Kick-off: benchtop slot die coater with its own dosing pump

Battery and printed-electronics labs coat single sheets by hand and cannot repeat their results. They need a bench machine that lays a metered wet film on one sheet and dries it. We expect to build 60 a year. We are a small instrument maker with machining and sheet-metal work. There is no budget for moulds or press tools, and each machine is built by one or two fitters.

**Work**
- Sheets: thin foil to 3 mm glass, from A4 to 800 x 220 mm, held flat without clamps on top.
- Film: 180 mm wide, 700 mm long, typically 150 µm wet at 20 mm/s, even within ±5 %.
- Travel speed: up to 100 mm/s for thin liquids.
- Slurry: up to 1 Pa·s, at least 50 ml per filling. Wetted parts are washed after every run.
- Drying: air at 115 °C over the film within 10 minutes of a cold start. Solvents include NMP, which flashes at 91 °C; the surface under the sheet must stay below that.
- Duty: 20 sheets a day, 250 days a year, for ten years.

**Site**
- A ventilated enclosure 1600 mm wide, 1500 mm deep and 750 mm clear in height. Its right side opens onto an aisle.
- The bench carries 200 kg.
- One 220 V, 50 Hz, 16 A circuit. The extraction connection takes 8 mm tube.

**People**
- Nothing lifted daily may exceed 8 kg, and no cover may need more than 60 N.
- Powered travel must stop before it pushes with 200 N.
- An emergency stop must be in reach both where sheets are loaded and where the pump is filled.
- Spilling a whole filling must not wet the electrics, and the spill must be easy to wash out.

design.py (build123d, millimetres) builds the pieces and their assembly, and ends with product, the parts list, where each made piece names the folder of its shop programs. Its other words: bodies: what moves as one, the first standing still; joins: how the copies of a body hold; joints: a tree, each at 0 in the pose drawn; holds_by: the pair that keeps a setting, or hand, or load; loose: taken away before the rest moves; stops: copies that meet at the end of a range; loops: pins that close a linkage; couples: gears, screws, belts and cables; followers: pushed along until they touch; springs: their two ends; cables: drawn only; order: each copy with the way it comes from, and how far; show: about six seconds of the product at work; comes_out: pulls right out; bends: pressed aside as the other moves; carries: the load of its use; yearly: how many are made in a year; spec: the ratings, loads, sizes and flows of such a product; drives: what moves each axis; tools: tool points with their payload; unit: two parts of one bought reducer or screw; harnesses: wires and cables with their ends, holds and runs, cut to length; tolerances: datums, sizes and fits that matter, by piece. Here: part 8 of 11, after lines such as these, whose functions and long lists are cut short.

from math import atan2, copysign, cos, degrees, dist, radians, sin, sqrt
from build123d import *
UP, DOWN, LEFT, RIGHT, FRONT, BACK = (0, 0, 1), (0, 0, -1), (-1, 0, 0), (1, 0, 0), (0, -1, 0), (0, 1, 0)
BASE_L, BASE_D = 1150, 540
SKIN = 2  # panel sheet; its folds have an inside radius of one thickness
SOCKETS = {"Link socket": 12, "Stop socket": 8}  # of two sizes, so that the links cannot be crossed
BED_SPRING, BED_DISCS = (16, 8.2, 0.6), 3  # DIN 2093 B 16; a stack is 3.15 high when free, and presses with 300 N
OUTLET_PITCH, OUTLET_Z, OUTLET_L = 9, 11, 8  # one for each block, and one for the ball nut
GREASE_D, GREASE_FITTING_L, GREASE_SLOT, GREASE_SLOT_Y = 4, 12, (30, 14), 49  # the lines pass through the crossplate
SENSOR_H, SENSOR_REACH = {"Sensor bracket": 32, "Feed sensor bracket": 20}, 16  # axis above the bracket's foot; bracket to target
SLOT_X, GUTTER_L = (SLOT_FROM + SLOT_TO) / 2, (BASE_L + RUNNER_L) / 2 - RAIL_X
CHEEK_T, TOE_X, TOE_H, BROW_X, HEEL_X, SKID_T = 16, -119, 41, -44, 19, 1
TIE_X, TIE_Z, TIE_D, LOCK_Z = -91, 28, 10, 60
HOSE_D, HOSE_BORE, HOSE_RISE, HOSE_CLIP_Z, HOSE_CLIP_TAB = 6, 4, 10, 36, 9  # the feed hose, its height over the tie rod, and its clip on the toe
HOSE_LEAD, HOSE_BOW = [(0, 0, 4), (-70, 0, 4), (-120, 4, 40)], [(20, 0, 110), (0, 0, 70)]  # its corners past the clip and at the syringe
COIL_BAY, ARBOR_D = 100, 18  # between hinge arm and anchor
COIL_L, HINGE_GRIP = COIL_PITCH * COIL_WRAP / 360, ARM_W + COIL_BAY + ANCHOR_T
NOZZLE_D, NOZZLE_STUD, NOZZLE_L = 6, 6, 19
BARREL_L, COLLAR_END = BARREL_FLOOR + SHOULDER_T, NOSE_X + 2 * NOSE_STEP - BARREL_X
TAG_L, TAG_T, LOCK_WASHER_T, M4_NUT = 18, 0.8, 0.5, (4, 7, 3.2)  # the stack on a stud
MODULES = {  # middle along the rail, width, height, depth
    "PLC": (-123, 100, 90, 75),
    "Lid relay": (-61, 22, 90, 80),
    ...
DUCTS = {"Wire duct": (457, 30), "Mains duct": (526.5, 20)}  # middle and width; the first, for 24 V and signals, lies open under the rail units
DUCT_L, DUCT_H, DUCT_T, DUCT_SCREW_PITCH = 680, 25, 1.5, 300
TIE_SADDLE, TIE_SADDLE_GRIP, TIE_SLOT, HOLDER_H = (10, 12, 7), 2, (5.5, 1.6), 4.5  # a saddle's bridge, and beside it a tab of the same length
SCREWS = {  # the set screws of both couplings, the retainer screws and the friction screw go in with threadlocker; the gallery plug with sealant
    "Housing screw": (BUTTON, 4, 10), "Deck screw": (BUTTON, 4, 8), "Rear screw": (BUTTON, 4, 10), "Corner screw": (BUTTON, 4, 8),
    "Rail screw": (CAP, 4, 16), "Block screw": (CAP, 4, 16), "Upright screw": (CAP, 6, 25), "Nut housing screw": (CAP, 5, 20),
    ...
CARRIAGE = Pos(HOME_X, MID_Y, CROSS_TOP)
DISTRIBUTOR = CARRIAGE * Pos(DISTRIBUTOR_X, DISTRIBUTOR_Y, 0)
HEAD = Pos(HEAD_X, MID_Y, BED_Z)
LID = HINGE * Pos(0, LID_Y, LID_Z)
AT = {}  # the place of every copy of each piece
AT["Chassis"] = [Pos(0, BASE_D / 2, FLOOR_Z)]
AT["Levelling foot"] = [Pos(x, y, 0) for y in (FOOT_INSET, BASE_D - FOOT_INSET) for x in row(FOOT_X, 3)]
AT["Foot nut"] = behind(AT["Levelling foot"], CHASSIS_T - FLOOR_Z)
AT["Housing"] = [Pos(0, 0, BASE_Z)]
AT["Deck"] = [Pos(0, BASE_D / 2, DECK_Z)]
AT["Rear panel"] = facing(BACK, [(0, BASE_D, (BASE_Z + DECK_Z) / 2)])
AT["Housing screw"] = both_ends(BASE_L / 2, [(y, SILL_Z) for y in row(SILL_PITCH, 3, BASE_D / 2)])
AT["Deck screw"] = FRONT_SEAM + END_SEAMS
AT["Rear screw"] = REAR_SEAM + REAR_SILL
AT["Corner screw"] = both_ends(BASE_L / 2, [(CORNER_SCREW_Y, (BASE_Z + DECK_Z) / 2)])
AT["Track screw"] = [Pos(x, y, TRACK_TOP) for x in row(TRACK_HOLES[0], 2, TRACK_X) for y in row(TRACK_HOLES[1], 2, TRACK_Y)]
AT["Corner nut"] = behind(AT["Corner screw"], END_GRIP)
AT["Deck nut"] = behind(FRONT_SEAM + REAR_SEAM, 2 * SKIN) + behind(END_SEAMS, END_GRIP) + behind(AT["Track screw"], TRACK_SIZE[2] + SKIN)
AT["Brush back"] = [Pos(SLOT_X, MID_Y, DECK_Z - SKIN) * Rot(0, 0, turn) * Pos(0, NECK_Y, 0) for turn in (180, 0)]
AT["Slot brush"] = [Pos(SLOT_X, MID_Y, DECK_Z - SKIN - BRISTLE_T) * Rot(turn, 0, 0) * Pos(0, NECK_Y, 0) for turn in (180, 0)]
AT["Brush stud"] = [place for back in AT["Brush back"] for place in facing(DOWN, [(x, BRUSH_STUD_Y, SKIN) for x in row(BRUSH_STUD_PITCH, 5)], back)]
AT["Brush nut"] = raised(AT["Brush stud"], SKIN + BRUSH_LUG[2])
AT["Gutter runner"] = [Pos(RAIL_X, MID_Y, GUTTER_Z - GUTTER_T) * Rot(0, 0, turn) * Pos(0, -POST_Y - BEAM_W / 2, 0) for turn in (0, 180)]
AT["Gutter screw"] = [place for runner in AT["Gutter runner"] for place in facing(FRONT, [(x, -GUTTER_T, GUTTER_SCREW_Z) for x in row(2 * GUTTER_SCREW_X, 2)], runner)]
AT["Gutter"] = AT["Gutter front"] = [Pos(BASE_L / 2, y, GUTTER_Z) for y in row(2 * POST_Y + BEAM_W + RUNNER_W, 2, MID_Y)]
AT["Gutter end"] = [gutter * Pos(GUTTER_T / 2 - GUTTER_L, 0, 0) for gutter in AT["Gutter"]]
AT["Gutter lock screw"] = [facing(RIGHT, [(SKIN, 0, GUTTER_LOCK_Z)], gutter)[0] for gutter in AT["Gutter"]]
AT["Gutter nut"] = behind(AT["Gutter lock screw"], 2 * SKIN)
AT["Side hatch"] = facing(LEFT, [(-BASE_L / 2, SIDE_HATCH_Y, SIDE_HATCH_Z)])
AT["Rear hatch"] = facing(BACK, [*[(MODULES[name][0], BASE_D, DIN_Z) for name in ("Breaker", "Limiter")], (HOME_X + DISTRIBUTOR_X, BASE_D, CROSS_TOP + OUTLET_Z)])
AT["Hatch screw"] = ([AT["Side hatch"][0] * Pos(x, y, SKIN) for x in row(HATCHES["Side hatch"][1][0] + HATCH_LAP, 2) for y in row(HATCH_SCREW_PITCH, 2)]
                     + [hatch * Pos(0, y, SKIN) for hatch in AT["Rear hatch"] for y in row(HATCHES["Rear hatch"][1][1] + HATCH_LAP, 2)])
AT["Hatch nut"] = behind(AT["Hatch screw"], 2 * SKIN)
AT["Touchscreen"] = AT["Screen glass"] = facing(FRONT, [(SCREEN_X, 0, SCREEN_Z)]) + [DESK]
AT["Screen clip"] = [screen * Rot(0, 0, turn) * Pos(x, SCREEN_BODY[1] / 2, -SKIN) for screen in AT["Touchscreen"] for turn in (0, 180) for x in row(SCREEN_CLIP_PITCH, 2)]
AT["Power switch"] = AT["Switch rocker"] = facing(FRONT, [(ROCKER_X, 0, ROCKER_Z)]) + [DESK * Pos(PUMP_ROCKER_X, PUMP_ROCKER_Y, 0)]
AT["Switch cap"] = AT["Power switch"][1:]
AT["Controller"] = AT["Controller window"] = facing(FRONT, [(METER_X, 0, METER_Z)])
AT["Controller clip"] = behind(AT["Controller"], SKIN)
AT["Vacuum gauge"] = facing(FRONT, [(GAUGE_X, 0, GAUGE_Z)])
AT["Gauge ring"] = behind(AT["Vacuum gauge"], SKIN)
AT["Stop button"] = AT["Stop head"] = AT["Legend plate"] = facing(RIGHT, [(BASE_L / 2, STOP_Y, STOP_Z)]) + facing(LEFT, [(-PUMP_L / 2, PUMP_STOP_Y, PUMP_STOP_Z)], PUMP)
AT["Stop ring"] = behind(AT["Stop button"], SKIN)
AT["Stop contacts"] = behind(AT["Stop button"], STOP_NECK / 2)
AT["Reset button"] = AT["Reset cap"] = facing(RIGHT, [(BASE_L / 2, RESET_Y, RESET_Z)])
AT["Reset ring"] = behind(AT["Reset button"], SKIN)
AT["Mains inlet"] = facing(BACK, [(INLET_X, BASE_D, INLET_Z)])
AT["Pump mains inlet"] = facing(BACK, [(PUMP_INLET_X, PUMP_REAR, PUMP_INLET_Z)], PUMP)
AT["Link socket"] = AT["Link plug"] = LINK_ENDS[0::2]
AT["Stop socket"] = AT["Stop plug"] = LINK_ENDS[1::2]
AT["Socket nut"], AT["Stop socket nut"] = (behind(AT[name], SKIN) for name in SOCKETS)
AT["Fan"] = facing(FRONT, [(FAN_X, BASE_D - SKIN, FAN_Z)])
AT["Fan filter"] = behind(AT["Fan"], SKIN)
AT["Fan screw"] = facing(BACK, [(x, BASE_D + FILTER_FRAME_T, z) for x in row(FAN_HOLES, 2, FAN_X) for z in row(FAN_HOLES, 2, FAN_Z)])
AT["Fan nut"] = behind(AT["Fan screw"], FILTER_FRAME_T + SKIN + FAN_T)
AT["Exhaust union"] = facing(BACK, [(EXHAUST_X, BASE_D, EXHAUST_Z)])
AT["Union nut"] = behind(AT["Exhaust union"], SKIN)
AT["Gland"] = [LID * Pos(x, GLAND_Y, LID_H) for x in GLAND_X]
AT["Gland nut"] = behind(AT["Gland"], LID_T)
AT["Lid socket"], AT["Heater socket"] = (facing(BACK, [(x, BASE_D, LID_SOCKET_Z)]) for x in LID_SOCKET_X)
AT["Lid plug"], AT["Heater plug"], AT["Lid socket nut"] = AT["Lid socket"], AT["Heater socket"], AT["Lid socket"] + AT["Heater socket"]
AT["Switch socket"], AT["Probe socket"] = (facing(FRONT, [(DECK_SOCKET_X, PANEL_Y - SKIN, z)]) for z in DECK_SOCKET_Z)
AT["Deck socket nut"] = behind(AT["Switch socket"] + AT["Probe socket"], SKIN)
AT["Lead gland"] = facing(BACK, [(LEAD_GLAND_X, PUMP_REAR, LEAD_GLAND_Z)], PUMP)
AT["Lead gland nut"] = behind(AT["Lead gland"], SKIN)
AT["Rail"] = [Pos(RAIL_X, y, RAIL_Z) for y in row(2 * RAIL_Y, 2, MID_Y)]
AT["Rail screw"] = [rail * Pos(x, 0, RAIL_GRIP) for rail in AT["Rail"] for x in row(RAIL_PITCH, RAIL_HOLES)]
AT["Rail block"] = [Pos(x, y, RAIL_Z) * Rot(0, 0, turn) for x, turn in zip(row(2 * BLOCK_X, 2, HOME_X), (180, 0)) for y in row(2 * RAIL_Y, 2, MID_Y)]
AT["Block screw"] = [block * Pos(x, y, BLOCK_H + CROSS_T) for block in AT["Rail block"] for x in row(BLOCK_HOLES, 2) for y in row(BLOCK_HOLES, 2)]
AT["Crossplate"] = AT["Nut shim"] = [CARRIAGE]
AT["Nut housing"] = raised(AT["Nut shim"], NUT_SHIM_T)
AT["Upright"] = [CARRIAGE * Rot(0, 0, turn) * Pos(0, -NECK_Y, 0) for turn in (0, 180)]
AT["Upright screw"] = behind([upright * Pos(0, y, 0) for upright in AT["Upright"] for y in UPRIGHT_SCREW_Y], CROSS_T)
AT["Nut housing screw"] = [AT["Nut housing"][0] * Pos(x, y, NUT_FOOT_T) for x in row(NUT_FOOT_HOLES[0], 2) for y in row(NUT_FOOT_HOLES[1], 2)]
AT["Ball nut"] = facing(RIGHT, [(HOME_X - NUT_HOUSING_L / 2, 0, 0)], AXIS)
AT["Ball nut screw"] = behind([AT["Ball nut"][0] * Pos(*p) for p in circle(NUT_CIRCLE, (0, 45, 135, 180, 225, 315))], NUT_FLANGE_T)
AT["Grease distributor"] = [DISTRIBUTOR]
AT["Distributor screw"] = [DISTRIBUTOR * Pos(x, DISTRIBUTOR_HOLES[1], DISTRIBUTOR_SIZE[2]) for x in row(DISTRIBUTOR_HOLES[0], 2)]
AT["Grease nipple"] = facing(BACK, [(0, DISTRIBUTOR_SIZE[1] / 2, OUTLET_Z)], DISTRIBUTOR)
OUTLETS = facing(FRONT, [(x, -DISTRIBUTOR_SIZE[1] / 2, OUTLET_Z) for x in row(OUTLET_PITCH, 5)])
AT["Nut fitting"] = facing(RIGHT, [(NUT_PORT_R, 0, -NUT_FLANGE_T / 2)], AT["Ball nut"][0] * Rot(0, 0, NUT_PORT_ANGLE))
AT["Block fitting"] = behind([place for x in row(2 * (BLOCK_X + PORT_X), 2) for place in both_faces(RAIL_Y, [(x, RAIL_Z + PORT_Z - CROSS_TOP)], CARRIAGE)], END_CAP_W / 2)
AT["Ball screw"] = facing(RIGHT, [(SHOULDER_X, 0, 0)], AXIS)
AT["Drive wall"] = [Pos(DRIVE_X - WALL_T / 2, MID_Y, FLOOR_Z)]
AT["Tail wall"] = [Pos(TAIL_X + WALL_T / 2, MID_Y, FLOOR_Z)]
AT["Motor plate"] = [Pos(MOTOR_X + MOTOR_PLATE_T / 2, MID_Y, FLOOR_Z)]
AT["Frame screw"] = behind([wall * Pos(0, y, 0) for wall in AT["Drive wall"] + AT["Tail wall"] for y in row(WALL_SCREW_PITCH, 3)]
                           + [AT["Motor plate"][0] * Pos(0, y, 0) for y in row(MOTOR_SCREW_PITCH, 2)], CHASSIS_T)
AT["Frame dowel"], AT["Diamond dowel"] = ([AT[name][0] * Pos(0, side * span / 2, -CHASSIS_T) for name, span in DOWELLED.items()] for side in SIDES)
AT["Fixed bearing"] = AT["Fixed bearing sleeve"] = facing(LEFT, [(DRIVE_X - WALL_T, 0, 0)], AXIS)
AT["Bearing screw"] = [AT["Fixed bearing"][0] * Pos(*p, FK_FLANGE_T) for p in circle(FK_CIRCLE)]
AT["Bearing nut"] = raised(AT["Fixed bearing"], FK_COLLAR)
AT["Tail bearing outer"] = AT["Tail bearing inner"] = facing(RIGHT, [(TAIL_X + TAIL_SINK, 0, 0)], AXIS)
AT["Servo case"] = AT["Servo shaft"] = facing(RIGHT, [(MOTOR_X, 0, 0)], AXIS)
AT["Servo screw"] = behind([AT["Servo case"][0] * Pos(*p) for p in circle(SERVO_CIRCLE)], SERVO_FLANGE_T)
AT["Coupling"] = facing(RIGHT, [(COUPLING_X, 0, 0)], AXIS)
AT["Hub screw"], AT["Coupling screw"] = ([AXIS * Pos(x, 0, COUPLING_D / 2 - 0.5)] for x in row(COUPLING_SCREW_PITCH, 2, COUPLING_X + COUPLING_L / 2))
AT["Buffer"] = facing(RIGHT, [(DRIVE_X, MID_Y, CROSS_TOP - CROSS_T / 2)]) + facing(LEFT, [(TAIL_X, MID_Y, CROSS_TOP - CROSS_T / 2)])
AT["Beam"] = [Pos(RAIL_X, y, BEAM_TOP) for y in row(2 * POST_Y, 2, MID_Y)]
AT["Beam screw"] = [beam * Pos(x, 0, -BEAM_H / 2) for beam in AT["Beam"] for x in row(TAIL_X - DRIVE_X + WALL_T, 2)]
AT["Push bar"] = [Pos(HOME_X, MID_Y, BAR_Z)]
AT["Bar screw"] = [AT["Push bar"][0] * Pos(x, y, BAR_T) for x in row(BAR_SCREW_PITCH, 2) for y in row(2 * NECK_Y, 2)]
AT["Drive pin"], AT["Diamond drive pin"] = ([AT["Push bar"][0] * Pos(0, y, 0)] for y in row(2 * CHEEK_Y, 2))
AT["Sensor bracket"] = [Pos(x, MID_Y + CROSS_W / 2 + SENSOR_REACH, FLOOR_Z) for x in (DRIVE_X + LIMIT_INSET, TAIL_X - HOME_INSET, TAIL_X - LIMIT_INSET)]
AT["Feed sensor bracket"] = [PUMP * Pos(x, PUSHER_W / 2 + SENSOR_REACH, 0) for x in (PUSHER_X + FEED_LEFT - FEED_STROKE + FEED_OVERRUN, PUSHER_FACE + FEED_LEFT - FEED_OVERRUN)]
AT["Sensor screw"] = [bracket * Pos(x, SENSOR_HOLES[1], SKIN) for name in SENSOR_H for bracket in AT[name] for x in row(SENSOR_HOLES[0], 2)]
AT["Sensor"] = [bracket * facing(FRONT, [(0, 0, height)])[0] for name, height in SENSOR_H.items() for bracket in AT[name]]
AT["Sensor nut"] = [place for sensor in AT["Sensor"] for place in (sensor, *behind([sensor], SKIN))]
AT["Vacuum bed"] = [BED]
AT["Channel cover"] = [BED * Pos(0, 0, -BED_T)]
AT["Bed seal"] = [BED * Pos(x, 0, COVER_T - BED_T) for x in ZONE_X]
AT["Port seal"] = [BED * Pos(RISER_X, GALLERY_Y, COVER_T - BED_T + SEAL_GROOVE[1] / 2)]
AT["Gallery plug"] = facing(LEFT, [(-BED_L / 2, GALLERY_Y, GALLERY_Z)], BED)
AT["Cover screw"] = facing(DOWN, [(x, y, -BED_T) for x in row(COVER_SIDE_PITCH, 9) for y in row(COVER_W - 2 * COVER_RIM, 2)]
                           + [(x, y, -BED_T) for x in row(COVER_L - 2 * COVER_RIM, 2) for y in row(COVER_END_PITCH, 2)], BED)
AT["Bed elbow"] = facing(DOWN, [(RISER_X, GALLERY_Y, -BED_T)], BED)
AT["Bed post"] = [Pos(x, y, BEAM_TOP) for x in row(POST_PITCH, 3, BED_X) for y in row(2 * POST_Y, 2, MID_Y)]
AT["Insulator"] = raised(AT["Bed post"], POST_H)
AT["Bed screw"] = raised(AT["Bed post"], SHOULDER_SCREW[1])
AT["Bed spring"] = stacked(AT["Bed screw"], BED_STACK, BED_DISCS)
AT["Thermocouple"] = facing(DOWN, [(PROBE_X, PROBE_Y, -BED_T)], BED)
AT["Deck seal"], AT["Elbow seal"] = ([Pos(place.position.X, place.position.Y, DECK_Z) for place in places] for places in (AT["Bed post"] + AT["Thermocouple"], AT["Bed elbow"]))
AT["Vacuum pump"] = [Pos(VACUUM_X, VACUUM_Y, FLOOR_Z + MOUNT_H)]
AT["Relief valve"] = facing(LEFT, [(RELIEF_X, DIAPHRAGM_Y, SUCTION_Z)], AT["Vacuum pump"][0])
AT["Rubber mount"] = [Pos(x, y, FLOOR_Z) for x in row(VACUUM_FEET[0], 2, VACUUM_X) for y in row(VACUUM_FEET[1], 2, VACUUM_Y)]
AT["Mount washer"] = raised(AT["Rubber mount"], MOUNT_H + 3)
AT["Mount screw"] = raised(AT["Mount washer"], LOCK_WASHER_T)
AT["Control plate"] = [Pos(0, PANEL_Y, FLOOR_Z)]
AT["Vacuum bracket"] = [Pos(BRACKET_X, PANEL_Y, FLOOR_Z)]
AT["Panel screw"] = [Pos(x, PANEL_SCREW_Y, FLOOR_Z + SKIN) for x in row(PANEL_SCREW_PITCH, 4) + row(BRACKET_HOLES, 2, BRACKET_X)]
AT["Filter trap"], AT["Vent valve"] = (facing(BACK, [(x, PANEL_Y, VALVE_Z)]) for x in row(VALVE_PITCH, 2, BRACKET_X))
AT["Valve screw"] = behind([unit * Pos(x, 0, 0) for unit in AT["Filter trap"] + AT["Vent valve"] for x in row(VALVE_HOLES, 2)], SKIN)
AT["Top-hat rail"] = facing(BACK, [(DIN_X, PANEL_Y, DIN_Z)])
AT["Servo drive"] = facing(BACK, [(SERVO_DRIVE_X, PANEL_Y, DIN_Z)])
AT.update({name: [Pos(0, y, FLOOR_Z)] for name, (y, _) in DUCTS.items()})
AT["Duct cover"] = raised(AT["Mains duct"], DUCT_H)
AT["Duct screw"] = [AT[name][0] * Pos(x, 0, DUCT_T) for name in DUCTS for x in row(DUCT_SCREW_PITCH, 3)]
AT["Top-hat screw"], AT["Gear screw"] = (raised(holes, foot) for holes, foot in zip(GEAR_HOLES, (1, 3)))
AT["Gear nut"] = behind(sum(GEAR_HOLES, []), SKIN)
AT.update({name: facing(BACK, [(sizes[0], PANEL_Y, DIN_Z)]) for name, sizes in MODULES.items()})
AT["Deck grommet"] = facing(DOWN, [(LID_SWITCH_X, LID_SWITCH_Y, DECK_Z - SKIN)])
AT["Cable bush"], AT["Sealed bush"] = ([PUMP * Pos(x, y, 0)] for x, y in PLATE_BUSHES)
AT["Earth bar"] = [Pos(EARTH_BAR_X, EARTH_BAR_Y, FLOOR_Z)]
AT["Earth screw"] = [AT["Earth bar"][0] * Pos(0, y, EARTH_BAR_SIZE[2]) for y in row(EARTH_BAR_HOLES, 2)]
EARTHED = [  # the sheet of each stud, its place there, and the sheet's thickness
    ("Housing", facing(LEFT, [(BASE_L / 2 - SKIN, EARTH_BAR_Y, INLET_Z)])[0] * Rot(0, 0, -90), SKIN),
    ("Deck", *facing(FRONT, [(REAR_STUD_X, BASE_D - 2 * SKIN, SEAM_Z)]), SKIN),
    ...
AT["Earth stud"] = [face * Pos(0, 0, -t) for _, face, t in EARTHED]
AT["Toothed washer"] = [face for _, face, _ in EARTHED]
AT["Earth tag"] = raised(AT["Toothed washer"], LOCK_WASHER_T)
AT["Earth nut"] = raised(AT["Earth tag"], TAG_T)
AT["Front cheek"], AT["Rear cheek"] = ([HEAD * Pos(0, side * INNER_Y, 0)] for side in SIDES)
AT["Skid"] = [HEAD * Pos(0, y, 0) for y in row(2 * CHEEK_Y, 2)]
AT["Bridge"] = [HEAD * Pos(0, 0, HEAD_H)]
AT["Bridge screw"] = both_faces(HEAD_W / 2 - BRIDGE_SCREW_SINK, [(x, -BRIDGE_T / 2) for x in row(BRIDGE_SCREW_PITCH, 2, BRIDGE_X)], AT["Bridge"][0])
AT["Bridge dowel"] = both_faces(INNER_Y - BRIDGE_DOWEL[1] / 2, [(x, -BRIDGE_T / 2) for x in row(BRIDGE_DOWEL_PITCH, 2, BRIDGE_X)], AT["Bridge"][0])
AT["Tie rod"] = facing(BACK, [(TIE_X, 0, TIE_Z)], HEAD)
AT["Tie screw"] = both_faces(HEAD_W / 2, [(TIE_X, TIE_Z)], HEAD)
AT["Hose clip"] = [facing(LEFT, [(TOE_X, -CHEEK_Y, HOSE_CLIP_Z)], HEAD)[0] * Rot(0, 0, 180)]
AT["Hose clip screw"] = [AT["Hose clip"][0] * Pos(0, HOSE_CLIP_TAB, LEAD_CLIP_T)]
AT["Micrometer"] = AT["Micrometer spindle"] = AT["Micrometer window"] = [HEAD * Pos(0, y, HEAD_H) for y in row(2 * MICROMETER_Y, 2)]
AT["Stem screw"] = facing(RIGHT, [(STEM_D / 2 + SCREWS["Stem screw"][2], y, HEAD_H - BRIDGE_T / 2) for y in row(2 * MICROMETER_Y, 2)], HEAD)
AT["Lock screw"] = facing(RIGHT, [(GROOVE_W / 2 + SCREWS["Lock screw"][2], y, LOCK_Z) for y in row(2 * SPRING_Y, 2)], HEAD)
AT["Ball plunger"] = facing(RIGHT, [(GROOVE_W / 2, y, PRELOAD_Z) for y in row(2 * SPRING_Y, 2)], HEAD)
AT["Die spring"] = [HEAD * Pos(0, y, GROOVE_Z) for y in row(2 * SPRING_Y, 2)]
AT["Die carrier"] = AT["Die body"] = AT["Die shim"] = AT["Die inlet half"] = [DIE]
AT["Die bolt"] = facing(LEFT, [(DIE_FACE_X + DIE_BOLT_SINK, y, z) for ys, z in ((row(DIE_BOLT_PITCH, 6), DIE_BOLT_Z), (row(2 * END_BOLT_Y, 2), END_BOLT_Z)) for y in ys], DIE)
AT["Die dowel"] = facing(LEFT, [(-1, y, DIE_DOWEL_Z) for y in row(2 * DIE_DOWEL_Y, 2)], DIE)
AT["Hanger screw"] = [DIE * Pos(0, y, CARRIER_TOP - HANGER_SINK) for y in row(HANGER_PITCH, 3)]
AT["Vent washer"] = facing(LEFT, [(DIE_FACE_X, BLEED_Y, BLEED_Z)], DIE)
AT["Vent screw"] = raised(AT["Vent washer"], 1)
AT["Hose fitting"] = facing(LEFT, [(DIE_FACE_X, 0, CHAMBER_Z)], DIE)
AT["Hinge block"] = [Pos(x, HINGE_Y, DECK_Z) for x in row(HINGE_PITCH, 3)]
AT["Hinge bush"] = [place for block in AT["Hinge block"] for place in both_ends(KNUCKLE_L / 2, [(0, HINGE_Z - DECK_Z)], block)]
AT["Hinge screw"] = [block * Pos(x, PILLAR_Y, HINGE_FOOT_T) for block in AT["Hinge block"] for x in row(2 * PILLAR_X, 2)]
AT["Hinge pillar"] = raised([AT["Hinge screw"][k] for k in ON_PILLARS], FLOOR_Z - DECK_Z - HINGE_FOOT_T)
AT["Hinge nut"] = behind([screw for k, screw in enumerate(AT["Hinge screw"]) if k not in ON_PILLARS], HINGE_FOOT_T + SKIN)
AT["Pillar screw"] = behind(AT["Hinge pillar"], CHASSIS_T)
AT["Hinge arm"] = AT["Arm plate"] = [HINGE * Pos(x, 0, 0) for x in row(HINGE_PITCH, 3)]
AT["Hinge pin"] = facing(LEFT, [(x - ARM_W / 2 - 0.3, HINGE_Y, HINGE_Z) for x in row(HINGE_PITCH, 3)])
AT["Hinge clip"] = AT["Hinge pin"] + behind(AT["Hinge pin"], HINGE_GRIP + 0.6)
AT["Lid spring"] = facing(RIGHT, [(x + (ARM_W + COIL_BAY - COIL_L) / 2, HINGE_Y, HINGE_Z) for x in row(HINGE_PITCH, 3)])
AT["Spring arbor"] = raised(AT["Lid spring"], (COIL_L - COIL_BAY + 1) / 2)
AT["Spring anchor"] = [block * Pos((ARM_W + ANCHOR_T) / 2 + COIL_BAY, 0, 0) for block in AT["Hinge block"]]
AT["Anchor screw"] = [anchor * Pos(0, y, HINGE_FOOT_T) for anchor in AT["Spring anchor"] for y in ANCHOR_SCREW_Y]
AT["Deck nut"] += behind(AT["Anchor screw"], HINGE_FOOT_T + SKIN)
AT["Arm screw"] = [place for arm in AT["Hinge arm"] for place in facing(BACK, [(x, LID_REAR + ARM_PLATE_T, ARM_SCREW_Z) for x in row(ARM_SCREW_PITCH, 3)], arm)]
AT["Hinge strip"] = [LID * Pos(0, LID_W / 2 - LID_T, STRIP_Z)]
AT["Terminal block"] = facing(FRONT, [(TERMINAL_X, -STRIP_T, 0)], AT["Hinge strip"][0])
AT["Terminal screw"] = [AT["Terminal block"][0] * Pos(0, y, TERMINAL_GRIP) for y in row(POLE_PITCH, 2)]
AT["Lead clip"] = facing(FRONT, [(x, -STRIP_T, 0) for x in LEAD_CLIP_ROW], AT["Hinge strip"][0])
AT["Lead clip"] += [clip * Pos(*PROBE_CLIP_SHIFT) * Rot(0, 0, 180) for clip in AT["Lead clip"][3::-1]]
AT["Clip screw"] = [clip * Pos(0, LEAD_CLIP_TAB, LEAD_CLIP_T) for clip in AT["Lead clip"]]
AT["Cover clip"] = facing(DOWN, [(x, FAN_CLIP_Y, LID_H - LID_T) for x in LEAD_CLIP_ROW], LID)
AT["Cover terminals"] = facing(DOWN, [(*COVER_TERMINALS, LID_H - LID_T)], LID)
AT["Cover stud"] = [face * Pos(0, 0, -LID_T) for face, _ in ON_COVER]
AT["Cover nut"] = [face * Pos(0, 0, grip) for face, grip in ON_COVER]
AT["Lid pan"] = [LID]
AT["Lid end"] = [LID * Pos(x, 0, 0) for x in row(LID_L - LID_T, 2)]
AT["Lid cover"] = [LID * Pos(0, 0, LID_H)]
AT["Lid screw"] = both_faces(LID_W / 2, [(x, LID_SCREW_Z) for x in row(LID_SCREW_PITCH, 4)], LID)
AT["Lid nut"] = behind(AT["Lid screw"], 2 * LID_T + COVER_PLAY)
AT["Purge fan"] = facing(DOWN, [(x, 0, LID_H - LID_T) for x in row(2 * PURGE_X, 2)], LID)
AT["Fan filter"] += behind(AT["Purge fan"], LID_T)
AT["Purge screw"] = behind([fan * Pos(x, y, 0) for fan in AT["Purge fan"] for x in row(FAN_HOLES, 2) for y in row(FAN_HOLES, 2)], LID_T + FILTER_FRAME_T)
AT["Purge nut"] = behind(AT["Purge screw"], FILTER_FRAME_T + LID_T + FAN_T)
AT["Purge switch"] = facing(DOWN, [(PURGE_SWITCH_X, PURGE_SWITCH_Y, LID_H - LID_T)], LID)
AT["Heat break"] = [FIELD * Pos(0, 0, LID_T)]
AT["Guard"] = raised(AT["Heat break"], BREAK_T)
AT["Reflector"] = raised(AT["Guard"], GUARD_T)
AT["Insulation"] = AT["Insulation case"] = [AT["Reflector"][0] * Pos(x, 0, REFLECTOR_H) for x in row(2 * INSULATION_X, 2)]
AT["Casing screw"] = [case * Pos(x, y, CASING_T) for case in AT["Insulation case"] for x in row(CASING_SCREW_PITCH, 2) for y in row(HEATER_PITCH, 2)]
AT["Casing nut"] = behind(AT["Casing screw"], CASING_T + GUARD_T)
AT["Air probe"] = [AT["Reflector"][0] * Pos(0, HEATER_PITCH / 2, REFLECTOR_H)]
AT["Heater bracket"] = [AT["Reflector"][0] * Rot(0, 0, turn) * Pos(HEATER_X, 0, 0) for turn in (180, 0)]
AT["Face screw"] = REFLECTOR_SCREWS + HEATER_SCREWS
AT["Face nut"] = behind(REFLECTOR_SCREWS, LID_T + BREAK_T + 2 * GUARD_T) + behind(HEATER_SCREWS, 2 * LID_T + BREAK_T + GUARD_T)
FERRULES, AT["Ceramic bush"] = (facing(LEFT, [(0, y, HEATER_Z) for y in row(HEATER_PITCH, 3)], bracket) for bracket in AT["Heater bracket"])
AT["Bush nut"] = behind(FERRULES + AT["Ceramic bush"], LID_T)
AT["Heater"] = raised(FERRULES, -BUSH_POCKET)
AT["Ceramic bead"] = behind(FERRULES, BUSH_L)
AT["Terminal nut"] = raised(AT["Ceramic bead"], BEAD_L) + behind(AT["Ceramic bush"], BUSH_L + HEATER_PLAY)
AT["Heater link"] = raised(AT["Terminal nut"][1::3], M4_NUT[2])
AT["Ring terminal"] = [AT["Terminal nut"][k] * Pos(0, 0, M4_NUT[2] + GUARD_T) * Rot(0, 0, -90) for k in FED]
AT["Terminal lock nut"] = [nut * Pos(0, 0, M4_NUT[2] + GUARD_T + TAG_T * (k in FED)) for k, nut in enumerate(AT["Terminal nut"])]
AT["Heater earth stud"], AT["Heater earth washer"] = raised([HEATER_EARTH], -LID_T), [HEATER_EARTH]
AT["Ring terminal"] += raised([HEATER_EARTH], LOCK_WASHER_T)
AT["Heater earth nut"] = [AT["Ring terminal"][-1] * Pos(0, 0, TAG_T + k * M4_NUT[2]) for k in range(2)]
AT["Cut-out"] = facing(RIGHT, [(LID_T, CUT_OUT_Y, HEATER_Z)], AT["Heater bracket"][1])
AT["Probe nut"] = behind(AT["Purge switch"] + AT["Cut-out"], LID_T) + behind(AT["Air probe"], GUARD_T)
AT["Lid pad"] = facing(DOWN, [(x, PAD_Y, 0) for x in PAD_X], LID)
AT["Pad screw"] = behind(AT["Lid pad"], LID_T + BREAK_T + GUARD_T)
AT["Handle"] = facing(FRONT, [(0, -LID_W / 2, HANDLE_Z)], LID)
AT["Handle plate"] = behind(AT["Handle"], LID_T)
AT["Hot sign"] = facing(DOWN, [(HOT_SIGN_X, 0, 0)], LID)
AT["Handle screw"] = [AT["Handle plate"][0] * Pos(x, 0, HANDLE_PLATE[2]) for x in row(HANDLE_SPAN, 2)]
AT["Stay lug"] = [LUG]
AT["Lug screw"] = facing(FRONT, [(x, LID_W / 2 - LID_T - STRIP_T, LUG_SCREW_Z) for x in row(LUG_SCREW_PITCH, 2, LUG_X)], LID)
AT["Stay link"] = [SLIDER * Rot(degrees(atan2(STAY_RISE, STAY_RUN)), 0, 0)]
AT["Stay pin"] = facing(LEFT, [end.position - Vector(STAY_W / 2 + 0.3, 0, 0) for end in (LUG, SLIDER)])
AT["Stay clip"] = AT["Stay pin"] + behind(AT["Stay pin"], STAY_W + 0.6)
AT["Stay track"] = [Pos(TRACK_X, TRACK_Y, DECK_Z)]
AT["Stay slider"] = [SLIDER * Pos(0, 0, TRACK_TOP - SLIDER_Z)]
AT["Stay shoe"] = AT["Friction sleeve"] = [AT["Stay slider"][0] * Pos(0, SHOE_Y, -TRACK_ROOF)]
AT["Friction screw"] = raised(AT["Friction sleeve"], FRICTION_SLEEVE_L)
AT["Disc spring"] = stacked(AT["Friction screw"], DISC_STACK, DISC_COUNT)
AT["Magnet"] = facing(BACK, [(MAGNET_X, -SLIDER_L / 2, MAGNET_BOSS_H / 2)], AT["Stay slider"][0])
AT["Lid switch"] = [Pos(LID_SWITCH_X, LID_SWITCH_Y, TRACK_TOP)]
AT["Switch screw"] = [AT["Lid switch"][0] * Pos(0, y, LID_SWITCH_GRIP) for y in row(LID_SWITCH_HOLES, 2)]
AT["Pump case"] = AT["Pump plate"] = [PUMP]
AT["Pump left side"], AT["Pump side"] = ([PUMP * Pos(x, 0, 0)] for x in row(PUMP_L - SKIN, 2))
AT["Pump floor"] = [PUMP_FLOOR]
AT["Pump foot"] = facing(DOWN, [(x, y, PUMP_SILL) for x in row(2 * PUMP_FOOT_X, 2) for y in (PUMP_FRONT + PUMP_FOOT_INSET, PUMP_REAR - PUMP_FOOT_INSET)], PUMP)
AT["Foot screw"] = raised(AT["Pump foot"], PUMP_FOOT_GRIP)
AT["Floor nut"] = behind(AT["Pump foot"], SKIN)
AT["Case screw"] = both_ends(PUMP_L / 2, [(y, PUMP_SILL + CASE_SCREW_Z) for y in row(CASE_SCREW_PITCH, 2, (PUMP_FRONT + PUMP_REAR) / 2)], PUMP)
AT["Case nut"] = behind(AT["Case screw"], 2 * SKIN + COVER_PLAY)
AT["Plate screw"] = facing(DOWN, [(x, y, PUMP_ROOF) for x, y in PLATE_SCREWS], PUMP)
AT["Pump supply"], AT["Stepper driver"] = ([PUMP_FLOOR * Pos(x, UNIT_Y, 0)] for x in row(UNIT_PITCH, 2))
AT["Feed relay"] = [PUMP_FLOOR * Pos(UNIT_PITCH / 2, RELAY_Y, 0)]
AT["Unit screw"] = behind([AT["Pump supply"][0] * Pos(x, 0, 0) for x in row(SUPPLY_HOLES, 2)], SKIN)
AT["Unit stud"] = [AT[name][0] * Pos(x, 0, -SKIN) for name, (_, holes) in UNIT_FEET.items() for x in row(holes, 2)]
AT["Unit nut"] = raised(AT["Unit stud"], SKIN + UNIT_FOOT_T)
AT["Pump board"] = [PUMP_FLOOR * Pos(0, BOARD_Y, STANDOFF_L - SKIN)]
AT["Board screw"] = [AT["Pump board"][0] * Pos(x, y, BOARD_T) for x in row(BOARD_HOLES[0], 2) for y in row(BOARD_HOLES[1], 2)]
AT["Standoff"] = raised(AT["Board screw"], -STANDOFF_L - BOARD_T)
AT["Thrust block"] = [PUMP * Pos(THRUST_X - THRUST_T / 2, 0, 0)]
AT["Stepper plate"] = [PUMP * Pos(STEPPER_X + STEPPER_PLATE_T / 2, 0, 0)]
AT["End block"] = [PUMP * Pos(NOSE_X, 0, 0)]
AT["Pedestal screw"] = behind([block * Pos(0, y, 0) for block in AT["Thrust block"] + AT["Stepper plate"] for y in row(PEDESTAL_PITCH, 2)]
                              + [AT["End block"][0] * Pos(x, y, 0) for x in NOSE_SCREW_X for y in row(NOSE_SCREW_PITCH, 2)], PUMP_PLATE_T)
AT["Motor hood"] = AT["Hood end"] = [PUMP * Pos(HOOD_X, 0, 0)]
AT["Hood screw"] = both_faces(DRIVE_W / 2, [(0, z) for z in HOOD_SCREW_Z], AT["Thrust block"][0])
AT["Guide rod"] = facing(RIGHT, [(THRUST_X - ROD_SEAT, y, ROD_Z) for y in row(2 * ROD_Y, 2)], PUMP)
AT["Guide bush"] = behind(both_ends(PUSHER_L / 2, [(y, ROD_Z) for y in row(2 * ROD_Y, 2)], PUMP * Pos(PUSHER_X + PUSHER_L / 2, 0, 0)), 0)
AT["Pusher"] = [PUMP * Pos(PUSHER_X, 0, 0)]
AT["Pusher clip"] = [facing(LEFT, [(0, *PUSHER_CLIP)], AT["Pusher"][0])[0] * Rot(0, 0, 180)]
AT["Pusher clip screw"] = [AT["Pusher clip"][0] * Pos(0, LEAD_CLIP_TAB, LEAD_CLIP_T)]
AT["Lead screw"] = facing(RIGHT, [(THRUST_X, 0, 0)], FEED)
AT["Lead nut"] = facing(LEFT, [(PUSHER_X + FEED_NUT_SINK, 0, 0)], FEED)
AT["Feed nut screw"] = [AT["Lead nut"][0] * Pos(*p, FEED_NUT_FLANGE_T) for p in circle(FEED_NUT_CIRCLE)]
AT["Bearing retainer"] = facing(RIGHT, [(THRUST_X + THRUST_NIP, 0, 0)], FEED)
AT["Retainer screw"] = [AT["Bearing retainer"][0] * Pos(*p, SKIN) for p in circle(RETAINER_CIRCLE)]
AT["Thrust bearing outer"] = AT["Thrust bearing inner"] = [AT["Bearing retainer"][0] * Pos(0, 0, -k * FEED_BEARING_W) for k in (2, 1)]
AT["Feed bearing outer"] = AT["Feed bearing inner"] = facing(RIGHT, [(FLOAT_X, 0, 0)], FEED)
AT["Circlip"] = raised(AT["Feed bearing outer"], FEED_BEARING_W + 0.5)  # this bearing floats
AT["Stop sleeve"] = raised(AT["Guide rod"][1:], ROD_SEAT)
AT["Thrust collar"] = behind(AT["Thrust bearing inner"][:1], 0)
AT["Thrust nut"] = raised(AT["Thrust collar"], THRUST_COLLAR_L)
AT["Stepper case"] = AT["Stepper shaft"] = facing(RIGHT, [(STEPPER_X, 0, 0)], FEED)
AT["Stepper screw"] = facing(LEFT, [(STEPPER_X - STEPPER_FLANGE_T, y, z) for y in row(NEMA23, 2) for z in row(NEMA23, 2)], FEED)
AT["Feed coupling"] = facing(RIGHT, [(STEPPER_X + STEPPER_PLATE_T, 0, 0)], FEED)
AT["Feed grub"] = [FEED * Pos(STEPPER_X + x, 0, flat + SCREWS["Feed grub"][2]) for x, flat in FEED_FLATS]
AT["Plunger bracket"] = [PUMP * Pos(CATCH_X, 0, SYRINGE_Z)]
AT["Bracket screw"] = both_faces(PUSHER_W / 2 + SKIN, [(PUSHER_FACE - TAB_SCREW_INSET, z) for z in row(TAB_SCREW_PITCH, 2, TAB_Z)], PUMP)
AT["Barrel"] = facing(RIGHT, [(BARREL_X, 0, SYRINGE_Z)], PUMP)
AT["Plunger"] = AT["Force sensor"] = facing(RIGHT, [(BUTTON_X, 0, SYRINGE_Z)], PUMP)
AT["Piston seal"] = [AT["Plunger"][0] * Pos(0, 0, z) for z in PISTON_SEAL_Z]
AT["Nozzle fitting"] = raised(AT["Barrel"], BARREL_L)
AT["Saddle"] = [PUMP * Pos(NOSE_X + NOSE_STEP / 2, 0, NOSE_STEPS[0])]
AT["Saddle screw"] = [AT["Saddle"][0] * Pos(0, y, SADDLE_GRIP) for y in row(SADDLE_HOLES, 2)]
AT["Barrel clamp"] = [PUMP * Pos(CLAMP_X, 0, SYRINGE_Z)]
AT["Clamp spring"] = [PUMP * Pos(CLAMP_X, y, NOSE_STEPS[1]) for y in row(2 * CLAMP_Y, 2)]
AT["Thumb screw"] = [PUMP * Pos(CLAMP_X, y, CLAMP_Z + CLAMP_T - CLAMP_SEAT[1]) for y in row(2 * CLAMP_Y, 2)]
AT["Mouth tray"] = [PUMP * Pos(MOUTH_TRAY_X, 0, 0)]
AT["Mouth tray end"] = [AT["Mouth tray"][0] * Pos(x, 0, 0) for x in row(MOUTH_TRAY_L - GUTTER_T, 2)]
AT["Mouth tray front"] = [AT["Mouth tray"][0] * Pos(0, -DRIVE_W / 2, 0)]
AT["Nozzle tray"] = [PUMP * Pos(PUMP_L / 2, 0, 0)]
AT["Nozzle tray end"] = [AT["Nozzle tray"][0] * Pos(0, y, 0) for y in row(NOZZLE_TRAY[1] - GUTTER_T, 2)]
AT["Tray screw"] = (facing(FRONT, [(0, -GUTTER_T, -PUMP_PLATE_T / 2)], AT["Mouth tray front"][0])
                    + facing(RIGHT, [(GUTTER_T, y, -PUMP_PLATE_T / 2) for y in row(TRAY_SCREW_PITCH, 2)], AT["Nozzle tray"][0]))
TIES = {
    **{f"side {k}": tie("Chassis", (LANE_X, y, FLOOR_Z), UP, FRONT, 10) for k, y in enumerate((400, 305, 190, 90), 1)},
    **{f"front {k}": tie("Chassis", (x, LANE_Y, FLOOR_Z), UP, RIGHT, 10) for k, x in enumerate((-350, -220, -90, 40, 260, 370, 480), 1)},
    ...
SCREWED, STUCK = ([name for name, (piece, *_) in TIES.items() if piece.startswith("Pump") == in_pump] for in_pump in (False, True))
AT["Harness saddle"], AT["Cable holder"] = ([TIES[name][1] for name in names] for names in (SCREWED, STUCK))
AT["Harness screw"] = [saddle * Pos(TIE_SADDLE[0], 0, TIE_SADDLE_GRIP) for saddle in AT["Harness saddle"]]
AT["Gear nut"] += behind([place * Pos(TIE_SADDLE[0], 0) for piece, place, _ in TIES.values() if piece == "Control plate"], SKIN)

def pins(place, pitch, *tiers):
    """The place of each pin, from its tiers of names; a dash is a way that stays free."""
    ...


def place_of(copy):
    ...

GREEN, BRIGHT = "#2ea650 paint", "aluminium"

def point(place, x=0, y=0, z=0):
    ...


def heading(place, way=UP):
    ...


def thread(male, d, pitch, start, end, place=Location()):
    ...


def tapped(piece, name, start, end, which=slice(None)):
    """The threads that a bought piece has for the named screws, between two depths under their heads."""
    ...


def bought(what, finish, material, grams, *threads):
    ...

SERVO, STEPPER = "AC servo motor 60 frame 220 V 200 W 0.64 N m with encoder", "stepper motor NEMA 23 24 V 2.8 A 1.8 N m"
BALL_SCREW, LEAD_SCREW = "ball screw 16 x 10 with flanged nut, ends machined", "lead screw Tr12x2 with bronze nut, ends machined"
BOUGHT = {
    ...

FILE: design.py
    "Purge switch": bought("air pressure switch 24 V, closes at 15 Pa, stud M6", "black plastic", "PPS-GF40", 35, thread(True, 6, 1, 0, -7)),
    "Thermocouple": bought("thermocouple type K 3 x 29, sprung tip, M6 with sealing ring, on a plug", "stainless steel", "stainless steel", 10, thread(True, 6, 1, 0, -8)),
    "Air probe": bought("air temperature probe Pt100 3 x 29, three wires, M6, angled head", "stainless steel", "stainless steel", 12, thread(True, 6, 1, 0, -8)),
    "Cut-out": bought("thermal cut-out 230 C 250 V 16 A, ceramic, stud M6", "white plastic", "steatite", 9, thread(True, 6, 1, 0, -7)),
    "Insulation": bought("mineral wool board 370 x 168 x 15", "#cfc59a paint", "mineral wool", 112),
    "Stepper case": bought(STEPPER, "black paint", "steel", 1030),
    "Stepper shaft": bought(STEPPER, "steel", "steel", 16),
    "Feed coupling": bought("flexible coupling 24 x 26, bores 8 and 6", BRIGHT, "aluminium", 28, *tapped("Feed coupling", "Feed grub", 0, 7.5)),
    "Lead screw": bought(LEAD_SCREW, "steel", "steel", 200, thread(True, 8, 1.25, -15, -27)),
    "Lead nut": bought(LEAD_SCREW, "brass", "bronze", 42),
    "Circlip": {**bought("circlip DIN 472 22 x 1", "blackened steel", "spring steel", 1), "flexible": True},
    "Guide rod": bought("hardened chromed shaft 12 h6 x 228", "chrome", "steel", 203),
    "Guide bush": bought("sintered bronze bush 12 x 16 x 12", "bronze", "bronze", 7.5),
    "Pump supply": bought("cased power supply 220 V to 24 V 75 W", BRIGHT, "aluminium", 250, *tapped("Pump supply", "Unit screw", SKIN, 8)),
    "Stepper driver": bought("microstepping driver 24 V 4 A", "black paint", "aluminium", 280),
    "Feed relay": bought("force-guided relay 24 V coil, two contacts 6 A, on screw socket", "yellow plastic", "PA6", 60),
}

def every(*names):
    """The copies of these pieces; a name that ends in a number is one copy."""
    return [copy for name in names for copy in ([f"{name}-{k + 1}" for k in range(len(AT[name]))] if name in AT else [name])]


def some(name, first, last):
    return every(name)[first - 1 : last]


def joined(name, host, how):
    return [[copy, host, how] for copy in every(name)]


def put(way, travel, *names):
    return {"put": every(*names), "from": list(way), "travel": travel}


def fit(*names, travel=50, way=UP):
    """Steps that bring these copies in along their own axes, piece by piece."""
    steps = {}
    for copy in every(*names):
        name, _, number = copy.rpartition("-")
        steps.setdefault((name, *heading(AT[name][int(number) - 1], way)), []).append(copy)
    return [put(axis, SCREWS[name][2] + 2 if name in SCREWS else travel, *copies) for (name, *axis), copies in steps.items()]


def unit(name, way, travel, *steps):
    """Built aside, then put in as one."""
    return [{"group": name, "steps": list(steps)}, put(way, travel, "@" + name)]


def first(*names):
    return {"put": every(*names)}


def sensors(*numbers):
    """Each sensor is set in its bracket aside, then the bracket is screwed down."""
    return [step for k in numbers for step in (
        *unit(f"sensor {k}", UP, 150, first(every(*SENSOR_H)[k - 1]), *fit(f"Sensor-{k}", *some("Sensor nut", 2 * k - 1, 2 * k))),
        *fit(*some("Sensor screw", 2 * k - 1, 2 * k)))]


def bonding(panel, names=("Earth stud", "Toothed washer", "Earth tag", "Earth nut")):
    """The earth studs of a sheet, and what goes on them."""
    return [f"{name}-{k + 1}" for name in names for k, (sheet, *_) in enumerate(EARTHED) if sheet == panel]


def earth(panel):
    return [*fit(*bonding(panel, ["Earth stud"]), way=DOWN), *fit(*bonding(panel, ["Toothed washer", "Earth tag", "Earth nut"]), travel=15)]


def mount(tie):
    """The copy that a cable tie goes round."""
    return f"Cable holder-{STUCK.index(tie) + 1}" if tie in STUCK else f"Harness saddle-{SCREWED.index(tie) + 1}"


def tie_points(piece, travel=10):
    """The saddles or stick-on bases of a piece, then their screws."""
    mounts = [mount(name) for name, (host, *_) in TIES.items() if host == piece]
    return fit(*mounts, *[copy.replace("saddle", "screw") for copy in mounts if "saddle" in copy], travel=travel)


def sockets(k):
    return [f"{name}-{k}" for name in (*SOCKETS, "Socket nut", "Stop socket nut")]


def rocker(k):
    return put(heading(AT["Power switch"][k - 1]), 40, f"Power switch-{k}", f"Switch rocker-{k}")


def stop_button(k):
    return [*fit(f"Legend plate-{k}"), put(heading(AT["Stop button"][k - 1]), 30, f"Stop button-{k}", f"Stop head-{k}"), *fit(f"Stop ring-{k}", f"Stop contacts-{k}", travel=25)]


def screen(k):
    """A touchscreen goes in from outside; its four clips are hooked in from behind."""
    clips = list(zip(every("Screen clip"), AT["Screen clip"]))[4 * k - 4 : 4 * k]
    return [put(heading(AT["Touchscreen"][k - 1]), 50, f"Touchscreen-{k}", f"Screen glass-{k}"),
            *[{"put": [clip], "path": [heading(place, (0, 4, 0)), heading(place, (0, 0, -40)), [0, 0, -160]]} for clip, place in clips]]


LID_UP = heading(LID)
PAST_HANDLE = [heading(LID, move) for move in ((0, 0, 4), (0, 3, 0), (0, 0, 70))]  # round the heads of its screws
UNDER_GUTTER, UNDER_BEAM = [[0, 0, DUCT_H + 2], [0, 160, 0]], [[0, 0, 40], [0, -60, 0], [0, 0, 200]]  # from the open rear, over the ducts; from between the beams
ORDER = [
    first("Chassis"),
    *[step for foot, nut in zip(every("Levelling foot"), every("Foot nut")) for step in unit(foot.lower(), DOWN, 20, first(foot), put(UP, 30, nut))],
    *fit("Rail", "Rail screw"),
    put(RIGHT, 150, *some("Rail block", 1, 2)), put(RIGHT, 90, *some("Rail block", 3, 4)), *fit("Block fitting", travel=10),
    *unit("yoke", UP, 50, first("Crossplate"), *fit("Upright", "Upright screw", "Grease distributor", "Distributor screw", "Grease nipple")),
    *fit("Block screw", "Nut shim"),
    *unit("ball screw", UP, 200, first("Ball screw", "Ball nut"), put(RIGHT, 130, "Nut housing"), *fit("Ball nut screw", "Nut fitting"),
          put(RIGHT, 20, "Tail bearing outer", "Tail bearing inner")),
    *unit("drive wall", LEFT, 80, first("Drive wall"), *fit("Buffer-1"), *tie_points("Drive wall")),
    *unit("tail wall", RIGHT, 40, first("Tail wall"), *fit("Buffer-2"), *tie_points("Tail wall")),
    *tie_points("Chassis", 120),
    put(LEFT, 60, "Fixed bearing", "Fixed bearing sleeve"), *fit("Bearing screw", "Bearing nut"), put(LEFT, 30, "Coupling"), put(LEFT, 30, "Motor plate"),
    put(DOWN, 20, "Frame dowel", "Diamond dowel"), *fit("Frame screw", "Nut housing screw"),
    put(LEFT, 40, "Servo case", "Servo shaft"), *fit("Servo screw", "Hub screw", "Coupling screw"),
    *sensors(1, 2, 3),
    *fit("Beam", "Beam screw", "Rubber mount", "Vacuum pump", "Mount washer", "Mount screw", "Relief valve", "Earth bar", "Earth screw", *DUCTS, "Duct screw", travel=120),
    *unit("vacuum set", UP, 160, first("Vacuum bracket"), *fit("Switch socket", "Probe socket", "Deck socket nut", "Filter trap", "Vent valve", "Valve screw")),
    put(FRONT, 60, "Gutter runner-1"), put(BACK, 60, "Gutter runner-2"), *fit("Gutter screw"),
    {"group": "controls", "steps": [first("Control plate"), *fit("Gear nut", "Top-hat rail", "Top-hat screw", "Servo drive", "Gear screw"), *tie_points("Control plate"), *fit(*MODULES)]},
    {"put": ["@controls"], "path": UNDER_GUTTER}, {"put": some("Panel screw", 1, 4), "path": UNDER_BEAM},
    *fit(*some("Panel screw", 5, 6), *[f"{name}-{k}" for name in ("Hinge pillar", "Pillar screw") for k in (1, 2, 4)], travel=160),
    *unit("housing", FRONT, BASE_D + 10, first("Housing"), *earth("Housing"), *fit(*some("Hatch nut", 1, 4), "Gutter nut", travel=5), *screen(1), put(FRONT, 70, "Controller", "Controller window"),
          rocker(1), put(RIGHT, 50, "Reset button", "Reset cap"),
          *fit("Reset ring", "Controller clip", "Vacuum gauge", "Gauge ring", *sockets(1), travel=70)),
    *fit("Housing screw"), *stop_button(1),
    {"put": ["Duct cover-1"], "path": [[0, 0, 5], [0, 40, 0]]}, *fit("Hinge pillar-3", "Pillar screw-3", travel=160), *fit("Bed post"),  # once the base is wired
    *[step for k in (1, 2) for step in unit(f"gutter {k}", RIGHT, GUTTER_L + 10, first(f"Gutter-{k}"), put(UP, 20, f"Gutter end-{k}"), put(RIGHT, 20, f"Gutter front-{k}"))],
    *fit("Gutter lock screw"),
    *unit("deck", UP, 80, first("Deck"), *fit("Deck nut", "Hinge nut", "Deck grommet", travel=20), put(UP, 15, "Brush stud"), *earth("Deck"), *fit("Deck seal", "Elbow seal"),
          *[put(DOWN, 20, f"Slot brush-{k}", f"Brush back-{k}") for k in (1, 2)], *fit("Brush nut", travel=20)),
    *[step for k in (1, 2, 3) for step in unit(f"hinge block {k}", UP, 50, first(f"Hinge block-{k}"), *fit(*some("Hinge bush", 2 * k - 1, 2 * k)))],
    *fit("Deck screw", "Hinge screw"),
    *unit("rear panel", BACK, 50, first("Rear panel"), *fit("Corner nut", *some("Hatch nut", 5, 10), travel=5), *earth("Rear panel"),
          *fit("Fan", "Fan filter-1", "Fan screw", "Fan nut", "Mains inlet", "Exhaust union", "Union nut"),
          *fit("Lid socket", "Heater socket", way=DOWN), *fit("Lid socket nut")),  # these hang on the looms, and go in as the panel is offered up
    *fit("Rear screw", "Corner screw", "Insulator"),
    *unit("bed", UP, 80, first("Vacuum bed"), put(DOWN, 20, "Bed seal", "Port seal"), put(DOWN, 20, "Channel cover"), *fit("Cover screw", "Gallery plug", "Bed elbow", "Thermocouple")),
    *[put(UP, 20, *every("Bed spring")[k::BED_DISCS]) for k in range(BED_DISCS)], *fit("Bed screw"),
    *unit("push bar", UP, 30, first("Push bar"), *fit("Drive pin", "Diamond drive pin")),
    *fit("Bar screw"),
    *unit("stay track", UP, 60, first("Stay track"), put(DOWN, 20, "Stay shoe"), *fit("Stay slider", "Friction sleeve"),
          *[put(UP, 20, spring) for spring in every("Disc spring")], *fit("Friction screw"), put(FRONT, 10, "Magnet"), *fit("Lid switch", "Switch screw")),
    *fit("Track screw"),
    *fit("Side hatch", "Rear hatch", "Hatch screw"),  # once the bed's hose, the thermocouple and the lid switch are plugged in
    *unit("lid", UP, 80, first("Lid pan"), put(LEFT, 20, "Lid end-1"), put(RIGHT, 20, "Lid end-2"), *earth("Lid pan"),
          *fit("Handle", "Handle plate", "Handle screw", "Hot sign"),
          {"put": ["Heat break-1"], "path": PAST_HANDLE}, {"put": ["Guard-1"], "path": PAST_HANDLE}, *fit("Lid pad", "Pad screw", travel=70),
          *unit("heaters", LID_UP, 70,
                first("Heater bracket-1"), *fit("Heater earth stud", way=DOWN),
                *fit("Heater earth washer", "Ring terminal-3", "Heater earth nut-1", travel=15), *fit("Heater earth nut-2", travel=15),
                *fit("Heater", *some("Bush nut", 1, 3), "Ceramic bead"),
                *unit("free end", RIGHT, 50, first("Heater bracket-2"), *fit("Ceramic bush", *some("Bush nut", 4, 6))),
                *fit("Terminal nut", "Heater link", *some("Ring terminal", 1, 2), "Terminal lock nut")),
          *fit(*some("Face screw", 9, 12), *some("Face nut", 9, 12), "Cut-out", "Probe nut-2"),
          {"group": "reflector", "steps": [first("Reflector"), *fit("Insulation", "Insulation case", "Casing screw", "Casing nut", "Air probe", "Probe nut-3")]},
          {"put": ["@reflector"], "path": PAST_HANDLE}, *fit(*some("Face screw", 1, 8), *some("Face nut", 1, 8), travel=70),
          *unit("hinge strip", LID_UP, 70, first("Hinge strip"), *fit("Terminal block", "Terminal screw", "Lead clip", "Clip screw")),
          *[step for k in (1, 2, 3) for step in unit(f"hinge arm {k}", heading(LID, BACK), 50, first(f"Hinge arm-{k}"), *fit(f"Arm plate-{k}", way=FRONT))],
          *fit("Arm screw"), *fit("Stay lug", way=BACK), *fit("Lug screw"),
          *unit("lid cover", LID_UP, 30, first("Lid cover"), *earth("Lid cover"), *fit("Lid nut"), *fit("Cover stud", way=DOWN), *fit("Gland", "Gland nut"),
                *fit("Purge fan", *some("Fan filter", 2, 3), "Purge screw", "Purge nut", "Purge switch", "Probe nut-1", "Cover terminals", "Cover clip", "Cover nut")),
          *fit("Lid screw")),
    *[put(LEFT, HINGE_GRIP + 10, f"Hinge pin-{k}") for k in (3, 2, 1)],
    *fit("Spring arbor", "Lid spring", travel=COIL_BAY + 35), put(RIGHT, 30, "Spring anchor"), *fit("Anchor screw"),
    *fit("Hinge clip", travel=12, way=LEFT),
    *fit("Stay link", travel=20), *fit("Stay pin", travel=30), *fit("Stay clip", travel=10, way=LEFT),
    *unit("head", UP, 40, first("Die body"), put(LEFT, 20, "Die dowel"), put(LEFT, 20, "Die shim"), put(LEFT, 20, "Die inlet half"),
          *fit("Die bolt", "Vent washer", "Vent screw", "Hose fitting-1", "Die carrier", "Hanger screw"), put(DOWN, 60, "Die spring"),
          *unit("front cheek", FRONT, 30, first("Front cheek"), put(DOWN, 10, "Skid-1"), *unit("bridge", BACK, 20, first("Bridge"), *fit("Bridge dowel")),
                put(BACK, 20, "Tie rod"), *fit("Bridge screw-1", "Bridge screw-2", "Tie screw-1")),
          *unit("rear cheek", BACK, 30, first("Rear cheek"), put(DOWN, 10, "Skid-2")),
          *fit("Bridge screw-3", "Bridge screw-4", "Tie screw-2"),
          *[put(UP, 30, f"Micrometer-{k}", f"Micrometer spindle-{k}", f"Micrometer window-{k}") for k in (1, 2)],
          *fit("Stem screw", "Lock screw", "Ball plunger", "Hose clip", "Hose clip screw")),
    *unit("pump", UP, 50, first("Pump case"), put(LEFT, 20, "Pump left side"), put(RIGHT, 20, "Pump side"),
          *unit("feed", UP, 30, first("Lead screw", "Lead nut"),
                *unit("pusher", RIGHT, 160, first("Pusher"), *fit("Guide bush", way=DOWN), *fit("Force sensor"), put(RIGHT, 30, "Plunger bracket"),
                      *fit("Bracket screw", "Pusher clip", "Pusher clip screw")),
                *fit("Feed nut screw"), put(LEFT, 240, "Guide rod"), put(LEFT, 40, "Stop sleeve"),
                *unit("thrust block", LEFT, 50, first("Thrust block"),
                      *[put(RIGHT, 20, f"Thrust bearing outer-{k}", f"Thrust bearing inner-{k}") for k in (1, 2)], *fit("Bearing retainer", "Retainer screw")),
                *fit("Thrust collar", "Thrust nut"), put(RIGHT, 50, "End block"), put(RIGHT, 15, "Feed bearing outer", "Feed bearing inner"),
                *fit("Circlip"), put(LEFT, 20, "Feed coupling"),
                put(DOWN, 20, "Pump plate"), put(LEFT, 20, "Stepper plate"), *fit("Pedestal screw"),
                put(LEFT, 30, "Stepper case", "Stepper shaft"), *fit("Stepper screw", "Feed grub", "Saddle", "Saddle screw"), *sensors(4, 5)),
          *fit("Plate screw", "Cable bush", "Sealed bush"), *tie_points("Pump case"), *earth("Pump case"), *screen(2),
          rocker(2), *fit("Switch cap"), *stop_button(2), *fit("Pump mains inlet"), *fit(*sockets(2), "Lead gland", "Lead gland nut", travel=30),
          *unit("pump floor", DOWN, 50, first("Pump floor"), *fit("Floor nut", "Case nut", travel=5), put(DOWN, 15, "Standoff", "Unit stud"), *earth("Pump floor"),
                *fit("Pump foot", "Foot screw", "Pump supply", "Stepper driver", "Feed relay", "Unit screw", "Unit nut", "Pump board", "Board screw"), *tie_points("Pump floor")),
          *fit("Case screw"),
          *unit("hood", UP, 90, first("Motor hood"), put(LEFT, 10, "Hood end")),
          *fit("Hood screw"),
          *unit("mouth tray", FRONT, 130, first("Mouth tray"), put(UP, 20, "Mouth tray end"), put(FRONT, 20, "Mouth tray front")),
          *unit("nozzle tray", RIGHT, 80, first("Nozzle tray"), put(UP, 20, "Nozzle tray end")), *fit("Tray screw"),
          *unit("syringe", UP, 50, first("Plunger"), *fit("Piston seal-1", travel=10), *fit("Piston seal-2", travel=10), put(RIGHT, BARREL_L, "Barrel"), *fit("Nozzle fitting")),
          *fit("Clamp spring", "Barrel clamp", "Thumb screw")),
    *fit("Lid plug", "Heater plug", "Link plug", "Stop plug", travel=20),
]


def via(body, frame, *corners):
    return [(body, (frame * Pos(*corner)).position) for corner in corners]


def run(d, finish, *legs, radius=None):
    """A hose along legs of corners (body, point), with a bend at each corner; from leg to leg it hangs free."""
    nodes = []
    for corners in legs:
        spans = [b - a for (_, a), (_, b) in zip(corners, corners[1:])]
        nodes.append((*corners[0], spans[0]))
        for k, ((body, corner), before, after) in enumerate(zip(corners[1:], spans, spans[1:])):
            reach = min(radius or 4.5 * d, before.length * (0.9 if k == 0 else 0.48), after.length * (0.9 if k == len(spans) - 2 else 0.48))
            nodes += [(body, corner - before.normalized() * reach, before), (body, corner + after.normalized() * reach, after)]
        nodes.append((*corners[-1], spans[-1]))
    return {"d": d, "finish": finish, "through": [[body, [round(v, 2) for v in at], [round(v, 3) for v in way.normalized()]] for body, at, way in nodes]}


def grease_line(outlet, fitting):
    """From the distributor, down through the crossplate's slot, to a rail block."""
    x, y, z = (CARRIAGE.inverse() * fitting).position
    slot = GREASE_SLOT_Y + copysign(GREASE_D / 2, y)
    down = via("carriage", CARRIAGE, (x, slot, 2 * OUTLET_Z), (x, slot, z))
    return via("carriage", DISTRIBUTOR * outlet, (0, 0, 1), (0, 0, 36)) + down + via("carriage", fitting, (0, 0, 4))


GREASE = "#d9c27a plastic"
CABLES = [
    # Feed hose, PTFE 6 x 4 x 1000: over the tie rod to the clip on the front toe, which leads it off the bed; its slack hangs before the machine
    run(HOSE_D, "clear", via("die", AT["Hose fitting"][0], (0, 0, 7), (0, 0, 24))
        + via("head", HEAD, (TIE_X + 15, 0, TIE_Z + HOSE_RISE), (TOE_X - 4, -25, TIE_Z + HOSE_RISE)) + via("head", AT["Hose clip"][0], (30, 0, 4), *HOSE_LEAD),
        via("frame", AT["Nozzle fitting"][0], *HOSE_BOW, (0, 0, NOZZLE_L - 10)), radius=15 * HOSE_D),
    # Grease: ball nut and four rail blocks
    run(GREASE_D, GREASE, via("carriage", DISTRIBUTOR * OUTLETS[0], (0, 0, 1), (0, 0, 30)) + via("carriage", AT["Nut fitting"][0], (0, 0, 32), (0, 0, 4))),
    *[run(GREASE_D, GREASE, grease_line(outlet, fitting)) for outlet, fitting in zip(OUTLETS[1:], AT["Block fitting"])],
]


# ---------------------------------------------------------------- harnesses
def wire_end(copy, by, place, *layout, **more):
    """A plug, or a group of single wire ends, at a place on a copy."""
    place = place_of(copy) * place
    end = {"on": copy, "by": by, "at": point(place), "out": heading(place), "row": heading(place, BACK if by == "fork" else RIGHT), **more}
    return {**end, "pins": {name: point(pin) for name, pin in pins(place, *layout).items()}} if layout else end


def ring_end(tag, stud):
    place = place_of(tag)
    return {"on": stud, "drawn": tag, "by": "ring M4", "at": point(place, TAG_L, 0, 2), "out": heading(place, RIGHT), "row": heading(place)}


def jacket_end(at, along, **more):
    return {"by": "strip", "at": list(at), "along": list(along), **more}


def breakout(at, along):
    return {"at": list(at), "along": list(along)}


def tied(name, hose=0):
    """A tie round the bundle of a tie point, or round a hose of this size that lies beside it."""
    _, place, bundle = TIES[name]
    return {"tie": mount(name), "at": point(place, 0, hose and (bundle + hose) / 2, (HOLDER_H if name in STUCK else TIE_SADDLE[2]) + (hose or bundle) / 2), "along": heading(place, RIGHT)}


def past(name, reach):
    """Place and heading of the bundle so far beyond a tie."""
    hold = tied(name)
    return point(Pos(Vector(hold["at"]) + Vector(hold["along"]) * reach)), hold["along"]
